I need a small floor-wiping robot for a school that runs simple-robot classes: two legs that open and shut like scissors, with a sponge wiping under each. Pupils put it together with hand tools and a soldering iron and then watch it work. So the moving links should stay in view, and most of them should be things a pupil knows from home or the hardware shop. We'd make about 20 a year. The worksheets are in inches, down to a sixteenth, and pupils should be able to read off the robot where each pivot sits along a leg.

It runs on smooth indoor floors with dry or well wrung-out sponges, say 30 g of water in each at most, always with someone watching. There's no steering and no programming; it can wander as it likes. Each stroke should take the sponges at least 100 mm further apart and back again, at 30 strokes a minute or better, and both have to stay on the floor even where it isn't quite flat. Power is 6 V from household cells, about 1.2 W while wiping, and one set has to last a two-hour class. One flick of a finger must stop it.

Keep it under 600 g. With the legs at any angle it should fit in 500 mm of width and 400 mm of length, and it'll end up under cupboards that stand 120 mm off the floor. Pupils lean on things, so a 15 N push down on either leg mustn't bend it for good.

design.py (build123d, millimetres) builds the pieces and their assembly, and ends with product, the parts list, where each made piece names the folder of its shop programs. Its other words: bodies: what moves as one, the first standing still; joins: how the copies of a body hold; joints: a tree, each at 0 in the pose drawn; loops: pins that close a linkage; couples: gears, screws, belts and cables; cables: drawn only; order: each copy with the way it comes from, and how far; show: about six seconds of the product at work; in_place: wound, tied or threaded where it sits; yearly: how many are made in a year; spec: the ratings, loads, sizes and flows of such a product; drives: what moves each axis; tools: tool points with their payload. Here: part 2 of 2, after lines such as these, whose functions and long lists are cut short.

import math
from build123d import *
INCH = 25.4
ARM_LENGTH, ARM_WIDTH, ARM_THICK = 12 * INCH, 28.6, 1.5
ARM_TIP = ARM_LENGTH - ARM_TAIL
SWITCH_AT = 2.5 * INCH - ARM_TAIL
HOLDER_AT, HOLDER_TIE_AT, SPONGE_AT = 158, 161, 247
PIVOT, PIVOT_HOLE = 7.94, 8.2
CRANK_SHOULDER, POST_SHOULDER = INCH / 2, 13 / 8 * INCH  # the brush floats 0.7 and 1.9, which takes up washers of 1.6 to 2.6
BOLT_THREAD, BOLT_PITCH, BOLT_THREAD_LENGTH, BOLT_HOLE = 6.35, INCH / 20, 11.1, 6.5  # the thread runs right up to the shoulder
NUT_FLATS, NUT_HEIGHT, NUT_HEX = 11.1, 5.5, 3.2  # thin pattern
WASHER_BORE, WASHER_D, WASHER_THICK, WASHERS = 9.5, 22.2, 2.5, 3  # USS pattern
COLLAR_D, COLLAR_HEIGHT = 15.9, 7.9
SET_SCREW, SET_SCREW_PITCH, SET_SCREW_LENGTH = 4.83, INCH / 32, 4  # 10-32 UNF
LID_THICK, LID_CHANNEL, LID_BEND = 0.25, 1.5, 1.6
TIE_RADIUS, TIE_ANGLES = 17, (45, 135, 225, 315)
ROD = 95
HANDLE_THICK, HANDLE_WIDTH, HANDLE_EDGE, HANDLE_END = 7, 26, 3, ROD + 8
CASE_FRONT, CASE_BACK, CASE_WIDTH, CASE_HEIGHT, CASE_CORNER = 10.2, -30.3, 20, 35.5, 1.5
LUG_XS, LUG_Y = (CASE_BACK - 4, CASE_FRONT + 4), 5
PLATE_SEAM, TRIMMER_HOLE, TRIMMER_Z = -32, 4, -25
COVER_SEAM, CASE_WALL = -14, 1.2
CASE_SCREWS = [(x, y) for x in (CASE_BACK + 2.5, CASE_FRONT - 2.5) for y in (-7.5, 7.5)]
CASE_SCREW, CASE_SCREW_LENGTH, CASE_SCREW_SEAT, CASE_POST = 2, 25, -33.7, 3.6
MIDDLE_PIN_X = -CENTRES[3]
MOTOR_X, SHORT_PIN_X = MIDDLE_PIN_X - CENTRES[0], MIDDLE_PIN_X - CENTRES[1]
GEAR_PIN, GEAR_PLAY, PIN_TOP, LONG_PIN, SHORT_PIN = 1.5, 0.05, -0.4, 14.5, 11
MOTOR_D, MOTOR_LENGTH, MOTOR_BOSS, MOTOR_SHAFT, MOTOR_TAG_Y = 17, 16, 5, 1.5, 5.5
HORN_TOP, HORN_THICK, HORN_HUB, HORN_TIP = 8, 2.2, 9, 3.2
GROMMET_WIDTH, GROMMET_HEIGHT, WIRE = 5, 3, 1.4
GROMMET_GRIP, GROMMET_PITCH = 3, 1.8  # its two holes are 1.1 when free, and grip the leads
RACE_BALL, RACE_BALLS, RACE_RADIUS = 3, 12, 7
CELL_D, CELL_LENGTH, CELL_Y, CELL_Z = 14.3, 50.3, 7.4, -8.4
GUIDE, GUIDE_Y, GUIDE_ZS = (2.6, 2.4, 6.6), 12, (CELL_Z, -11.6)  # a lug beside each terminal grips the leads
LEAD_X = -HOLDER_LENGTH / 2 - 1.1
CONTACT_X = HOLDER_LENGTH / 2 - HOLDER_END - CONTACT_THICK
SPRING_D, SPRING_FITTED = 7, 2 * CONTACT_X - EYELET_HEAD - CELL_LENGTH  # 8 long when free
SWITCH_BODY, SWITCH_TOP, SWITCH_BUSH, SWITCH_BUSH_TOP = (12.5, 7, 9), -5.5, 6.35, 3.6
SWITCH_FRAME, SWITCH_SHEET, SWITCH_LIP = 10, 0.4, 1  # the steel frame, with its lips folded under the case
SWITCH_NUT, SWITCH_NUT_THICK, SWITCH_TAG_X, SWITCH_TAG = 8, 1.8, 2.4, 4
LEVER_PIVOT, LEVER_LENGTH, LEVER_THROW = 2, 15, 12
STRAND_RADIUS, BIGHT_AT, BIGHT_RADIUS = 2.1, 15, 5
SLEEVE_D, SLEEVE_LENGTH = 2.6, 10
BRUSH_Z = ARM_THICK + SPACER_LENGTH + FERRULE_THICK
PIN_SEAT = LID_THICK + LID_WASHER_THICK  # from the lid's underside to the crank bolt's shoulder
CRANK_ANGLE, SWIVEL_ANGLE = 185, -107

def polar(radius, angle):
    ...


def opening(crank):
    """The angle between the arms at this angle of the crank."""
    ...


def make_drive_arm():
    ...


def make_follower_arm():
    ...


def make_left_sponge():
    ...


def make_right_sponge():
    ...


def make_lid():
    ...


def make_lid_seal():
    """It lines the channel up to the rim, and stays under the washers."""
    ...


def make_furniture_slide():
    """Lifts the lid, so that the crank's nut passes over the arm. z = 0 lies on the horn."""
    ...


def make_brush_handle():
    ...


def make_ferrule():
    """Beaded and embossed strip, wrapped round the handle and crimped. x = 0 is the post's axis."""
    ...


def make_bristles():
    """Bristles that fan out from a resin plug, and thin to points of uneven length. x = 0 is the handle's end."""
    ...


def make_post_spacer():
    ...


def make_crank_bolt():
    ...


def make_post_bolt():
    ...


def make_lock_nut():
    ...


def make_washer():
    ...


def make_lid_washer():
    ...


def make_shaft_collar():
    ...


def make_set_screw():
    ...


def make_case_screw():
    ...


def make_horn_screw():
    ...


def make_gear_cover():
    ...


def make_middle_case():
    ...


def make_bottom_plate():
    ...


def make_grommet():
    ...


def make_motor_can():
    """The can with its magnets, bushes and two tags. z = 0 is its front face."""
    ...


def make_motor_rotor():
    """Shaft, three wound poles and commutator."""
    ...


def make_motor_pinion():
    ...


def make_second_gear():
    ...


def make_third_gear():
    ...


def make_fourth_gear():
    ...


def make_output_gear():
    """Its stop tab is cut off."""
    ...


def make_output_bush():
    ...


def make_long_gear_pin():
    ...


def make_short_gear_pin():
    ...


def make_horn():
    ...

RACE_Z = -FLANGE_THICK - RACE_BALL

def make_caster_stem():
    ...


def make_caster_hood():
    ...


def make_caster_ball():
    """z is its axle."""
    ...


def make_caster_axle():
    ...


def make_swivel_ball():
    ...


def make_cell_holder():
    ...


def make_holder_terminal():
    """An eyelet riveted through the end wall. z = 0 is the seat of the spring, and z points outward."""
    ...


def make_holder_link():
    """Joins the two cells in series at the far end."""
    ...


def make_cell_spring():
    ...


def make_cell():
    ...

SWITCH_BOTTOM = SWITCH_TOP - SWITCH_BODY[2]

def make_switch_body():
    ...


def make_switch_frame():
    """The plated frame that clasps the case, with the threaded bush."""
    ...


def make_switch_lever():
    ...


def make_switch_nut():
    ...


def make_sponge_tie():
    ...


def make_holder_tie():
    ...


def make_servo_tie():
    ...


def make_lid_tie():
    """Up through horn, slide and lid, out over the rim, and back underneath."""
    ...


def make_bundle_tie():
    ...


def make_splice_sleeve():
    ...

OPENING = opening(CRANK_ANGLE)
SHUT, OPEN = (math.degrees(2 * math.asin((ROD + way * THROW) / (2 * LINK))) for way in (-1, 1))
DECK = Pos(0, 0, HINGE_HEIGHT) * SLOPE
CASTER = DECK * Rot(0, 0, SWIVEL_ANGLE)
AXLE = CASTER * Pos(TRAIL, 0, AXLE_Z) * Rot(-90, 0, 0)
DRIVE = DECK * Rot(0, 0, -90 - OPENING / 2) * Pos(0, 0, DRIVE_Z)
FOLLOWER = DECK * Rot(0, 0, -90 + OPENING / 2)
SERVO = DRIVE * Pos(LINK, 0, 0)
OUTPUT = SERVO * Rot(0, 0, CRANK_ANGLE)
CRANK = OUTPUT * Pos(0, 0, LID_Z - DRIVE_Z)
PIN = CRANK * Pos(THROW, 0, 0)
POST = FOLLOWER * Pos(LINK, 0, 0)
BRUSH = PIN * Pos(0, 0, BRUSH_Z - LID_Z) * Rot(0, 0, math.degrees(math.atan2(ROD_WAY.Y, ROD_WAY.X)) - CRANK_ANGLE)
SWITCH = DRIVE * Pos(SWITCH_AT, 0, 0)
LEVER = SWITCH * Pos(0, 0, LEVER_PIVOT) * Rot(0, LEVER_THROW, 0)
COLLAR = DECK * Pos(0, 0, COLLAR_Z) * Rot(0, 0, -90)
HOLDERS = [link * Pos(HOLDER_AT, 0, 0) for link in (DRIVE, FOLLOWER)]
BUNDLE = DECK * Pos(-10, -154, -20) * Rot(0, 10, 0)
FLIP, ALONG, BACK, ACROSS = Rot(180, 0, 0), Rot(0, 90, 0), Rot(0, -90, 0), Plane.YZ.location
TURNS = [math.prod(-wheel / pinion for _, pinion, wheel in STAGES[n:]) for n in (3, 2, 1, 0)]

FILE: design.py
FOURTH, THIRD, SECOND, ROTOR = (SERVO * Pos(x, 0, 0) * Rot(0, 0, turns * CRANK_ANGLE) for x, turns in zip((MIDDLE_PIN_X, SHORT_PIN_X, MIDDLE_PIN_X, MOTOR_X), TURNS))
MOTOR_FACE = Pos(0, 0, COVER_SEAM - CASE_WALL)


def at(place, x=0, y=0, z=0):
    return [round(v, 4) for v in (place * Pos(x, y, z)).position]


def way(place, x=0, y=0, z=1):
    return [round(v, 6) for v in ((place * Pos(x, y, z)).position - place.position).normalized()]


def strand(n, x):
    """A point on one of the six strands of the wire bundle."""
    return x, *polar(STRAND_RADIUS, 30 + 60 * n)


def lead(colour, *runs):
    """A wire through runs of (body, place, points)."""
    stops = [(body, Vector(at(place, *point))) for body, place, points in runs for point in points]
    run = Edge.make_spline([point for _, point in stops])
    return {"d": WIRE, "finish": f"{colour} plastic", "through": [[body, list(point), list(run.tangent_at(point))] for body, point in stops]}


def fold(out, back, side):
    """Into the bundle on one strand, through its tie, round a bight, and back on the next strand to the splice."""
    first, second = Vector(strand(out, side * BIGHT_AT)), Vector(strand(back, side * BIGHT_AT))
    centre, across = (first + second) / 2, (first - second).normalized()
    bight = [tuple(centre + Vector(side * x, 0, 0) + across * y) for x, y in (polar(BIGHT_RADIUS, angle) for angle in range(90, -91, -45))]
    end = SLEEVE_LENGTH / 2
    return [*(strand(out, side * x) for x in (-BIGHT_AT, -end, end - 0.5, end)), *bight, *(strand(back, side * x) for x in (end, end - 0.5, 0))]


def copies(piece, *numbers):
    return [f"{piece}-{n}" for n in numbers]


def hinge(name, on, moves, place, **more):
    return {"name": name, "type": "hinge", "on": on, "moves": moves, "at": at(place), "axis": way(place), **more}


def thread(male, d, pitch, start, end):
    return {"male": male, "d": d, "pitch": pitch, "from": start, "to": end}


if __name__ == "__main__":
    washer, lock_nut, switch_nut, case_screw, swivel_ball = make_washer(), make_lock_nut(), make_switch_nut(), make_case_screw(), make_swivel_ball()
    holder, terminal, link, spring, cell = make_cell_holder(), make_holder_terminal(), make_holder_link(), make_cell_spring(), make_cell()
    sponge_tie, holder_tie, servo_tie, lid_tie, sleeve = make_sponge_tie(), make_holder_tie(), make_servo_tie(), make_lid_tie(), make_splice_sleeve()
    cell_places = [place * Rot(0, 0, turn) * Pos(CONTACT_X, -CELL_Y, CELL_Z) * BACK for place in HOLDERS for turn in (0, 180)]
    assembly = Compound(children=[
        DRIVE * make_drive_arm(),  # Drive arm-1
        FOLLOWER * make_follower_arm(),  # Follower arm-1
        DRIVE * Pos(SPONGE_AT, 0, 0) * make_left_sponge(),  # Left sponge-1
        FOLLOWER * Pos(SPONGE_AT, 0, 0) * make_right_sponge(),  # Right sponge-1
        DECK * make_caster_stem(),  # Caster stem-1
        CASTER * make_caster_hood(),  # Caster hood-1
        AXLE * make_caster_axle(),  # Caster axle-1
        AXLE * make_caster_ball(),  # Caster ball-1
        *[CASTER * Pos(*polar(RACE_RADIUS, n * 360 / RACE_BALLS), RACE_Z + RACE_BALL / 2) * swivel_ball for n in range(RACE_BALLS)],  # Swivel ball
        *[DECK * Pos(0, 0, ARM_THICK + n * WASHER_THICK) * washer for n in range(WASHERS)],  # Washer
        COLLAR * make_shaft_collar(),  # Shaft collar-1
        COLLAR * Pos(PIVOT / 2 - 0.02 + SET_SCREW_LENGTH, 0, COLLAR_HEIGHT / 2) * ALONG * make_set_screw(),  # Set screw-1
        SERVO * make_gear_cover(),  # Servo gear cover-1
        SERVO * make_middle_case(),  # Servo middle case-1
        SERVO * make_bottom_plate(),  # Servo bottom plate-1
        SERVO * make_grommet(),  # Servo grommet-1
        *[SERVO * Pos(x, y, CASE_SCREW_SEAT) * FLIP * case_screw for x, y in CASE_SCREWS],  # Case screw
        SERVO * Pos(MOTOR_X, 0, 0) * MOTOR_FACE * make_motor_can(),  # Motor can-1
        ROTOR * MOTOR_FACE * make_motor_rotor(),  # Motor rotor-1
        ROTOR * make_motor_pinion(),  # Motor pinion-1
        SERVO * Pos(MIDDLE_PIN_X, 0, PIN_TOP) * make_long_gear_pin(),  # Long gear pin-1
        SERVO * Pos(SHORT_PIN_X, 0, PIN_TOP) * make_short_gear_pin(),  # Short gear pin-1
        SECOND * make_second_gear(),  # Second gear-1
        THIRD * make_third_gear(),  # Third gear-1
        FOURTH * make_fourth_gear(),  # Fourth gear-1
        OUTPUT * make_output_gear(),  # Output gear-1
        SERVO * make_output_bush(),  # Output bush-1
        OUTPUT * make_horn(),  # Servo horn-1
        OUTPUT * Pos(0, 0, HORN_TOP) * make_horn_screw(),  # Horn screw-1
        *[SERVO * Pos(x, 0, 0) * ACROSS * servo_tie for x in LUG_XS],  # Servo tie
        OUTPUT * Pos(0, 0, HORN_TOP) * make_furniture_slide(),  # Furniture slide-1
        CRANK * make_lid(),  # Crank lid-1
        CRANK * make_lid_seal(),  # Lid seal-1
        *[CRANK * Rot(0, 0, angle) * Plane.XZ.location * lid_tie for angle in TIE_ANGLES],  # Lid tie
        PIN * Pos(0, 0, LID_THICK) * make_lid_washer(),  # Lid washer-1
        *[PIN * Pos(0, 0, PIN_SEAT + n * WASHER_THICK) * washer for n in range(WASHERS - 1)],  # Washer
        PIN * Pos(0, 0, PIN_SEAT + CRANK_SHOULDER) * make_crank_bolt(),  # Crank bolt-1
        PIN * FLIP * lock_nut,  # Lock nut-1
        BRUSH * make_brush_handle(),  # Brush handle-1
        BRUSH * Pos(ROD, 0, 0) * make_ferrule(),  # Ferrule-1
        BRUSH * Pos(HANDLE_END, 0, 0) * make_bristles(),  # Bristles-1
        POST * Pos(0, 0, ARM_THICK) * make_post_spacer(),  # Post spacer-1
        POST * Pos(0, 0, ARM_THICK + POST_SHOULDER) * Rot(0, 0, 35) * make_post_bolt(),  # Post bolt-1
        POST * FLIP * lock_nut,  # Lock nut-2
        *[place * holder for place in HOLDERS],  # Cell holder
        *[place * Pos(-CONTACT_X, y, CELL_Z) * BACK * terminal for place in HOLDERS for y in (-CELL_Y, CELL_Y)],  # Holder terminal
        *[place * Pos(CONTACT_X, 0, CELL_Z) * ACROSS * link for place in HOLDERS],  # Holder link
        *[place * spring for place in cell_places],  # Cell spring
        *[place * Pos(0, 0, SPRING_FITTED) * cell for place in cell_places],  # Cell
        *[place * Pos(HOLDER_TIE_AT, 0, 0) * ACROSS * holder_tie for place in (DRIVE, FOLLOWER)],  # Holder tie
        *[place * Pos(SPONGE_AT, 0, 0) * Rot(0, 0, turn) * ACROSS * sponge_tie for place, turn in ((DRIVE, 180), (FOLLOWER, 0))],  # Sponge tie
        SWITCH * make_switch_body(),  # Switch body-1
        SWITCH * make_switch_frame(),  # Switch frame-1
        LEVER * make_switch_lever(),  # Switch lever-1
        *[SWITCH * Pos(0, 0, z) * switch_nut for z in (-SWITCH_NUT_THICK, ARM_THICK)],  # Switch nut
        BUNDLE * Rot(140, 0, 0) * ACROSS * make_bundle_tie(),  # Bundle tie-1
        *[BUNDLE * Pos(strand(n, 0)) * ALONG * sleeve for n in (1, 4)],  # Splice sleeve
    ])

SERVO_UNIT = "standard hobby servo converted to a two-wire 6 V gearmotor, 279:1 spur gearbox, 0.37 N m at stall, 50 rpm"
MOTOR_UNIT = "brushed DC motor 6 V, 17 mm, 14000 rpm, 1 A at stall, with its 10-tooth pinion fitted"
CASTER_UNIT = "hooded ball caster, 46 mm ball, with 5/16 inch grip-neck stem"
LID_UNIT = "wide-mouth canning lid, 85 mm, lacquered tinplate with its sealing ring"
BRUSH_UNIT = "1 inch chip brush with wooden handle, tinplate ferrule and hog bristle"
HOLDER_UNIT = "battery holder for 2 AA cells, with springs and leads"
SWITCH_UNIT = "miniature toggle switch SPST 3 A, 1/4-40 bush, with two nuts"
BLACK, NYLON, BRIGHT = "black plastic", "white plastic", "zinc steel"
UP, DOWN = way(DECK), way(DECK, 0, 0, -1)
TAG_Z = COVER_SEAM - CASE_WALL - MOTOR_LENGTH - 1.6
LUG_Z = SWITCH_BOTTOM - SWITCH_TAG + 0.8


def unit(name, material, finish, grams, **more):
    return {"bought": name, "material": material, "finish": finish, "grams": grams, **more}


def motor_lead(side):
    """From one tag of the motor along the floor of the case, and out through the grommet."""
    y = side * GROMMET_PITCH / 2
    return [(MOTOR_X + 0.8, side * MOTOR_TAG_Y, TAG_Z), (MOTOR_X + 9, side * MOTOR_TAG_Y, TAG_Z), (0, y, PLATE_SEAM), (2, y, PLATE_SEAM), (CASE_FRONT, y, PLATE_SEAM), (CASE_FRONT + 1, y, PLATE_SEAM)]


def holder_lead(terminal, guide):
    """From one terminal of a holder along its end wall, and through the lug on that side or the other."""
    x, z = HOLDER_AT + LEAD_X, GUIDE_ZS[terminal != guide]
    across = [(x, 0, z + 0.8), (x, guide * CELL_Y, z)] * (terminal != guide)
    return [(x + 0.2, terminal * CELL_Y, CELL_Z), *across, *((x, guide * (GUIDE_Y + end * GUIDE[1] / 2), z) for end in (-1, 1))]


def bolt_thread(shoulder):
    return [thread(True, BOLT_THREAD, BOLT_PITCH, [0, 0, -shoulder], [0, 0, -shoulder - BOLT_THREAD_LENGTH])]


def over_lever(straight, sign=1):
    """Off the switch's bush, and then along its slanting lever."""
    return [[sign * (straight + 0.2) * v for v in UP], [sign * LEVER_LENGTH * v for v in way(LEVER)]]


product = {
    "name": "Sponge Bot, scissor-action floor wiping robot",
    "yearly": 20,
    "pieces": {
        "Drive arm": {"folder": "drive_arm", "material": "aluminium 6061-T6", "finish": "aluminium"},
        "Follower arm": {"folder": "follower_arm", "material": "aluminium 6061-T6", "finish": "aluminium"},
        "Post spacer": {"folder": "post_spacer", "material": "PP", "finish": "#b4b4b6 plastic"},
        "Left sponge": {"folder": "left_sponge", "material": "foam", "finish": "#ffd45e foam"},
        "Right sponge": {"folder": "right_sponge", "material": "foam", "finish": "#ffd45e foam"},
        # Slide, lid and brush are household goods, drilled at the bench before assembly.
        # The slide is drilled through the horn's four holes, and with a step drill for the horn screw and the crank's nut.
        "Furniture slide": unit("furniture slide, 2 inch round, polyethylene shell with a foam core", "HDPE", "light grey plastic", 7),
        # The lid is clamped between the slide and scrap wood, and drilled through the slide's four holes and once for the crank pin.
        "Crank lid": unit(LID_UNIT, "steel", "#e6dfcf paint", 12),
        "Lid seal": unit(LID_UNIT, "rubber", "#b5533f rubber", 1.5),
        # The brush's hanging hole is opened for the crank pin, and its ferrule is drilled for the post.
        "Brush handle": unit(BRUSH_UNIT, "spruce", "spruce", 7),
        "Ferrule": unit(BRUSH_UNIT, "steel", "chrome", 4),
        "Bristles": unit(BRUSH_UNIT, "bristle", "#d9b47c plastic", 3),
        "Caster stem": unit(CASTER_UNIT, "steel", BRIGHT, 22),
        "Caster hood": unit(CASTER_UNIT, "steel", "brass", 36),
        "Caster axle": unit(CASTER_UNIT, "steel", BRIGHT, 8),
        "Caster ball": unit(CASTER_UNIT, "PP", BLACK, 34),
        "Swivel ball": unit(CASTER_UNIT, "steel", "steel", 0.1),
        "Washer": unit("USS flat washer 5/16 inch, 9.5 x 22.2 x 2.5", "steel", BRIGHT, 6.2),
        "Lid washer": unit("extra-large flat washer ISO 7094 M6, 6.6 x 22 x 2", "steel", BRIGHT, 5.3),
        "Shaft collar": unit("shaft collar 5/16 x 5/8 x 5/16 inch", "steel", BRIGHT, 8.7, threads=[thread(False, SET_SCREW, SET_SCREW_PITCH, [PIVOT / 2, 0, COLLAR_HEIGHT / 2], [COLLAR_D / 2, 0, COLLAR_HEIGHT / 2])]),
        "Set screw": unit("cup-point set screw 10-32 UNF x 5/32 inch", "steel", "blackened steel", 0.4, threads=[thread(True, SET_SCREW, SET_SCREW_PITCH, [0, 0, 0], [0, 0, -SET_SCREW_LENGTH])]),
        "Crank bolt": unit("hex-head shoulder bolt 5/16 x 1/2 inch, 1/4-20 UNC", "steel", BRIGHT, 13, threads=bolt_thread(CRANK_SHOULDER)),
        "Post bolt": unit("hex-head shoulder bolt 5/16 x 1 5/8 inch, 1/4-20 UNC", "steel", BRIGHT, 24, threads=bolt_thread(POST_SHOULDER)),
        "Lock nut": unit("thin nylon-insert lock nut 1/4-20 UNC", "steel", BRIGHT, 2.4, threads=[thread(False, BOLT_THREAD, BOLT_PITCH, [0, 0, 0], [0, 0, NUT_HEIGHT])]),
        "Servo gear cover": unit(SERVO_UNIT, "ABS", BLACK, 3.9, threads=[thread(False, CASE_SCREW, 0.4, [x, y, COVER_SEAM], [x, y, CASE_SCREW_SEAT + CASE_SCREW_LENGTH + 1.5]) for x, y in CASE_SCREWS]),
        "Servo middle case": unit(SERVO_UNIT, "ABS", BLACK, 4.4),
        "Servo bottom plate": unit(SERVO_UNIT, "ABS", BLACK, 1.3),
        "Servo grommet": unit(SERVO_UNIT, "rubber", "black rubber", 0.1),
        "Case screw": unit("servo case screw M2 x 25, pan head", "steel", BRIGHT, 0.7, threads=[thread(True, CASE_SCREW, 0.4, [0, 0, 0], [0, 0, -CASE_SCREW_LENGTH])]),
        "Motor can": unit(MOTOR_UNIT, "steel", BRIGHT, 12),
        "Motor rotor": unit(MOTOR_UNIT, "steel", "copper", 5),
        "Motor pinion": unit(MOTOR_UNIT, "brass", "brass", 0.05),
        "Long gear pin": unit(SERVO_UNIT, "steel", "steel", 0.2),
        "Short gear pin": unit(SERVO_UNIT, "steel", "steel", 0.15),
        "Second gear": unit(SERVO_UNIT, "PA6", NYLON, 0.3),
        "Third gear": unit(SERVO_UNIT, "PA6", NYLON, 0.4),
        "Fourth gear": unit(SERVO_UNIT, "PA6", NYLON, 0.55),
        "Output gear": unit(SERVO_UNIT, "PA6", NYLON, 1.4),
        "Output bush": unit(SERVO_UNIT, "bronze", "brass", 0.6),
        "Servo horn": unit("four-arm servo horn, 25-tooth spline", "PA6", NYLON, 1.3),
        "Horn screw": {"bought": "TAPPING 2.2x6.5"},
        "Cell holder": unit(HOLDER_UNIT, "PP", BLACK, 6.5),
        "Holder terminal": unit(HOLDER_UNIT, "brass", BRIGHT, 0.25),
        "Holder link": unit(HOLDER_UNIT, "brass", BRIGHT, 0.6),
        "Cell spring": unit(HOLDER_UNIT, "spring steel", BRIGHT, 0.2),
        "Cell": {"bought": "CELL AA", "finish": "#2a2624 paint", "grams": 23},
        "Switch body": unit(SWITCH_UNIT, "brass", BLACK, 1.5),
        "Switch frame": unit(SWITCH_UNIT, "steel", BRIGHT, 2, threads=[thread(True, SWITCH_BUSH, INCH / 40, [0, 0, SWITCH_TOP + SWITCH_SHEET], [0, 0, SWITCH_BUSH_TOP])]),
        "Switch lever": unit(SWITCH_UNIT, "brass", "#e8b323 plastic", 0.6),
        "Switch nut": unit("panel nut 1/4-40", "brass", BRIGHT, 0.3, threads=[thread(False, SWITCH_BUSH, INCH / 40, [0, 0, 0], [0, 0, SWITCH_NUT_THICK])]),
        "Sponge tie": unit("cable tie 4.8 x 300", "PA6", BLACK, 1),
        "Holder tie": unit("cable tie 4.8 x 200", "PA6", BLACK, 1),
        "Servo tie": unit("cable tie 2.5 x 100", "PA6", BLACK, 0.2),
        "Lid tie": unit("cable tie 2.5 x 100", "PA6", BLACK, 0.3),
        "Bundle tie": unit("cable tie 2.5 x 100", "PA6", BLACK, 0.15),
        "Splice sleeve": unit("heat-shrink sleeve 3.2 x 10 over a soldered splice", "polyolefin", BLACK, 0.05),
    },
    "bodies": {
        # No link is fixed to the floor. The caster stem, on which both arms can turn, and the hanging wire bundle go with the drive arm
        "drive arm": ["Drive arm-1"],
        "follower arm": ["Follower arm-1", "Right sponge-1", "Sponge tie-2", "Post spacer-1", "Post bolt-1", "Lock nut-2", "Cell holder-2", "Holder link-2", "Holder tie-2",
                         *copies("Holder terminal", 3, 4), *copies("Cell spring", 3, 4), *copies("Cell", 3, 4)],
        "crank": ["Output gear-1", "Servo horn-1", "Horn screw-1", "Furniture slide-1", "Crank lid-1", "Lid seal-1", "Crank bolt-1", "Lock nut-1",
                  *copies("Lid tie", 1, 2, 3, 4), "Lid washer-1", *copies("Washer", 4, 5)],
        "brush": ["Brush handle-1", "Ferrule-1", "Bristles-1"],
        "hood": ["Caster hood-1", "Caster axle-1", *copies("Swivel ball", *range(1, RACE_BALLS + 1))],
        "ball": ["Caster ball-1"],
        "fourth gear": ["Fourth gear-1"],
        "third gear": ["Third gear-1"],
        "second gear": ["Second gear-1"],
        "rotor": ["Motor rotor-1", "Motor pinion-1"],
        "lever": ["Switch lever-1"],
    },
    # A tie is cut and renewed to change the cells, a sponge, the lid or the servo.
    "joins": [
        ["Motor pinion-1", "Motor rotor-1", "press"],
        ["Switch frame-1", "Switch body-1", "crimp"],
        *[["Bundle tie-1", held, "tie"] for held in copies("Splice sleeve", 1, 2)],
        *[[tie, held, "tie"] for tie in copies("Servo tie", 1, 2) for held in ("Drive arm-1", "Servo gear cover-1")],
        *[[tie, held, "tie"] for tie in copies("Lid tie", 1, 2, 3, 4) for held in ("Servo horn-1", "Furniture slide-1", "Crank lid-1")],
        *[["Holder tie-1", held, "tie"] for held in ("Drive arm-1", "Cell holder-1", "Cell-1", "Cell-2")],
        *[["Holder tie-2", held, "tie"] for held in ("Follower arm-1", "Cell holder-2", "Cell-3", "Cell-4")],
        *[["Sponge tie-1", held, "tie"] for held in ("Drive arm-1", "Left sponge-1")],
        *[["Sponge tie-2", held, "tie"] for held in ("Follower arm-1", "Right sponge-1")],
    ],
    "joints": [
        hinge("crank", "drive arm", "crank", CRANK),
        hinge("crank pin", "crank", "brush", BRUSH),
        hinge("scissor", "drive arm", "follower arm", DECK, range=[SHUT - OPENING, OPEN - OPENING]),
        hinge("swivel", "drive arm", "hood", DECK),
        hinge("ball", "hood", "ball", AXLE),
        hinge("fourth gear", "drive arm", "fourth gear", FOURTH),
        hinge("third gear", "drive arm", "third gear", THIRD),
        hinge("second gear", "drive arm", "second gear", SECOND),
        hinge("rotor", "drive arm", "rotor", ROTOR),
        hinge("switch", "drive arm", "lever", LEVER * Rot(-90, 0, 0), range=[-2 * LEVER_THROW, 0], holds_by=["Switch lever-1", "Switch frame-1"]),
    ],
    "loops": [{"between": ["brush", "follower arm"], "at": at(POST, 0, 0, BRUSH_Z + HANDLE_THICK / 2), "axis": UP}],
    "couples": [
        {"follows": "fourth gear", "drive": "crank", "ratio": TURNS[0], "between": ["Fourth gear-1", "Output gear-1"]},
        {"follows": "third gear", "drive": "fourth gear", "ratio": TURNS[1] / TURNS[0], "between": ["Third gear-1", "Fourth gear-1"]},
        {"follows": "second gear", "drive": "third gear", "ratio": TURNS[2] / TURNS[1], "between": ["Second gear-1", "Third gear-1"]},
        {"follows": "rotor", "drive": "second gear", "ratio": TURNS[3] / TURNS[2], "between": ["Motor pinion-1", "Second gear-1"]},
    ],
    "drives": [{"joint": "crank", "by": ["Motor can-1", "Motor rotor-1"], "rated": 0.12, "peak": 0.37, "speed": 300, "brake": False}],
    "tools": [{"on": f"{side} sponge-1", "at": at(link, ARM_TIP), "payload_kg": 0} for side, link in (("Left", DRIVE), ("Right", FOLLOWER))],
    # One rail: 6 V from four AA cells in series, 0.2 A running and 1 A at stall, in 24 AWG wire. There is no board, fuse, brake, encoder or sensor.
    # Drive holder plus, red, to the toggle switch, which is the only stop; switch, red, to the motor;
    # motor, black, spliced to the follower holder's minus; follower holder plus, red, spliced to the drive holder's minus.
    # The grommet and the holders' lugs grip the leads. The loop bows forward: it has 17 mm to spare when the arms are open, and stays off the floor when they are shut.
    "cables": [
        lead("red", ("drive arm", DRIVE, [*holder_lead(-1, -1), (125, -18, -10.5), (116, -18, -15), (95, -12, -18), (72, -11, -21), (57, -4, -21.5), (SWITCH_AT + SWITCH_TAG_X + 0.4, 0, LUG_Z)])),
        lead("red", ("drive arm", SERVO, motor_lead(-1)),
             ("drive arm", DRIVE, [(125, -4, -31), (126, -11, -27), (117, -14, -22), (95, -13, -21), (70, -12, -23), (56, -7, -27), (46, -2.5, -25), (SWITCH_AT - SWITCH_TAG_X, 0, LUG_Z - 0.8)])),
        lead("black", ("drive arm", SERVO, motor_lead(1)), ("drive arm", DRIVE, [(126, 4, -33), (133, 12, -32), (141, 22, -29), (147, 33, -26)]), ("drive arm", BUNDLE, [strand(3, -22), *fold(3, 4, 1)])),
        lead("black", ("follower arm", FOLLOWER, [*holder_lead(1, -1), (124.5, -18, -12.5), (116, -18, -13.5), (109.5, -19, -19), (113.5, -22.5, -26), (127, -28, -27), (141, -39, -24), (148, -50, -23)]),
             ("drive arm", BUNDLE, [strand(5, 22), *fold(5, 4, -1)])),
        lead("black", ("drive arm", DRIVE, [*holder_lead(1, 1), (131, 18.5, -7), (139, 20, -5), (150, 20, -6), (156, 23, -13), (155, 33, -20)]),
             ("drive arm", BUNDLE, [strand(0, -22), *fold(0, 1, 1)])),
        lead("red", ("follower arm", FOLLOWER, [*holder_lead(-1, -1), (123, -18.5, -7), (113, -17, -7), (104, -20, -12), (106, -29, -18), (121, -39, -20), (136, -46, -20), (145, -53, -21)]),
             ("drive arm", BUNDLE, [strand(2, 21), *fold(2, 1, -1)])),
    ],
    "order": [
        {"put": ["Drive arm-1"]},
        {"group": "servo", "steps": [
            {"put": ["Servo middle case-1"]},
            {"put": ["Motor can-1", "Motor rotor-1", "Motor pinion-1"], "from": DOWN, "travel": 25},
            {"put": ["Long gear pin-1", "Short gear pin-1"], "from": UP, "travel": 15},
            {"put": ["Second gear-1"], "from": UP, "travel": 18},
            {"put": ["Third gear-1", "Output gear-1"], "from": UP, "travel": 18},
            {"put": ["Fourth gear-1"], "from": UP, "travel": 18},
            {"put": ["Output bush-1"], "from": UP, "travel": 12},
            {"put": ["Servo gear cover-1"], "from": UP, "travel": 25},
            {"put": ["Servo grommet-1"], "from": DOWN, "travel": 8},
            {"put": ["Servo bottom plate-1"], "from": DOWN, "travel": 10},
            {"put": copies("Case screw", 1, 2, 3, 4), "from": DOWN, "travel": 30},
        ]},
        {"put": ["@servo"], "from": DOWN, "travel": 20},
        {"put": copies("Servo tie", 1, 2), "in_place": "tied"},
        {"group": "switch", "steps": [{"put": ["Switch body-1", "Switch frame-1", "Switch lever-1"]}, {"put": ["Switch nut-1"], "path": over_lever(SWITCH_BUSH_TOP + SWITCH_NUT_THICK)}]},
        {"put": ["@switch"], "path": over_lever(SWITCH_BUSH_TOP, -1)},
        {"put": ["Switch nut-2"], "path": over_lever(SWITCH_BUSH_TOP - ARM_THICK)},
        {"put": ["Servo horn-1"], "from": UP, "travel": 10},
        {"put": ["Horn screw-1"], "from": UP, "travel": 12},
        {"put": ["Furniture slide-1"], "from": UP, "travel": 10},
        # The crank pin is built head down, with the bolt as the pilot, and its nut is tightened while both ends are open.
        {"group": "crank pin", "steps": [
            {"put": ["Crank bolt-1"]},
            {"put": ["Brush handle-1", "Ferrule-1", "Bristles-1"], "from": DOWN, "travel": 30},
            *[{"put": [washer], "from": DOWN, "travel": 25} for washer in (*copies("Washer", 5, 4), "Lid washer-1")],
            {"put": ["Crank lid-1", "Lid seal-1"], "from": DOWN, "travel": 15},
            {"put": ["Lock nut-1"], "from": DOWN, "travel": 15},
        ]},
        {"put": ["@crank pin"], "from": UP, "travel": 15},
        {"put": copies("Lid tie", 1, 2, 3, 4), "in_place": "tied"},
        {"group": "caster", "steps": [
            {"put": ["Caster stem-1", "Caster hood-1", "Caster axle-1", "Caster ball-1", *copies("Swivel ball", *range(1, RACE_BALLS + 1))]},
            {"put": ["Follower arm-1"], "from": UP, "travel": 45},
            *[{"put": [washer], "from": UP, "travel": 45} for washer in copies("Washer", 1, 2, 3)],
        ]},
        {"put": ["@caster"], "from": DOWN, "travel": 40},
        {"put": ["Shaft collar-1"], "from": UP, "travel": 35},
        {"put": ["Set screw-1"], "from": way(COLLAR, 1, 0, 0), "travel": 8},
        # One hand holds the spacer under the brush, and the bolt's thinner thread finds the way through.
        {"put": ["Post spacer-1"], "from": way(BRUSH, 0, -1, 0), "travel": 25},
        {"put": ["Post bolt-1"], "from": UP, "travel": 55},
        {"put": ["Lock nut-2"], "from": DOWN, "travel": 14},
        *[step for n in (1, 2) for step in (
            {"group": f"battery {n}", "steps": [
                {"put": [f"Cell holder-{n}", f"Holder link-{n}", *copies("Holder terminal", 2 * n - 1, 2 * n), *copies("Cell spring", 2 * n - 1, 2 * n)]},
                {"put": copies("Cell", 2 * n - 1, 2 * n), "from": DOWN, "travel": 18},
            ]},
            {"put": [f"@battery {n}"], "from": DOWN, "travel": 20},
            {"put": [f"Holder tie-{n}"], "in_place": "tied"},
        )],
        # The sleeves go over the leads before the loop is soldered, and are then slid onto the splices and shrunk.
        {"put": copies("Splice sleeve", 1, 2), "from": way(BUNDLE, 1, 0, 0), "travel": 12},
        {"put": ["Bundle tie-1"], "in_place": "tied"},
        {"put": ["Left sponge-1", "Right sponge-1"], "from": DOWN, "travel": 25},
        {"put": copies("Sponge tie", 1, 2), "in_place": "tied"},
    ],
    "show": [
        {"move": {"switch": -2 * LEVER_THROW}, "seconds": 0.4},
        *[{"move": {"crank": crank, "swivel": OPENING - opening(CRANK_ANGLE + crank), "ball": crank / 2}, "seconds": 0.15, "steady": True} for crank in range(30, 1081, 30)],
        {"move": {"switch": 0}, "seconds": 0.4},
    ],
    # A sponge bears 0.8 N dry and 1.1 N wrung out, and drags with about 1 N, which is 290 N mm at the hinge. The crank then gives 65 N mm rms, and 113 for a moment in each turn.
    "spec": {"grams": 480, "volts": 6, "watts": 1.2,
             "work": [{"drive": "crank", "by": "motor", "out": "scissor", "travel": round(OPEN - SHUT), "newtons": 290, "rated": 120}]},
}
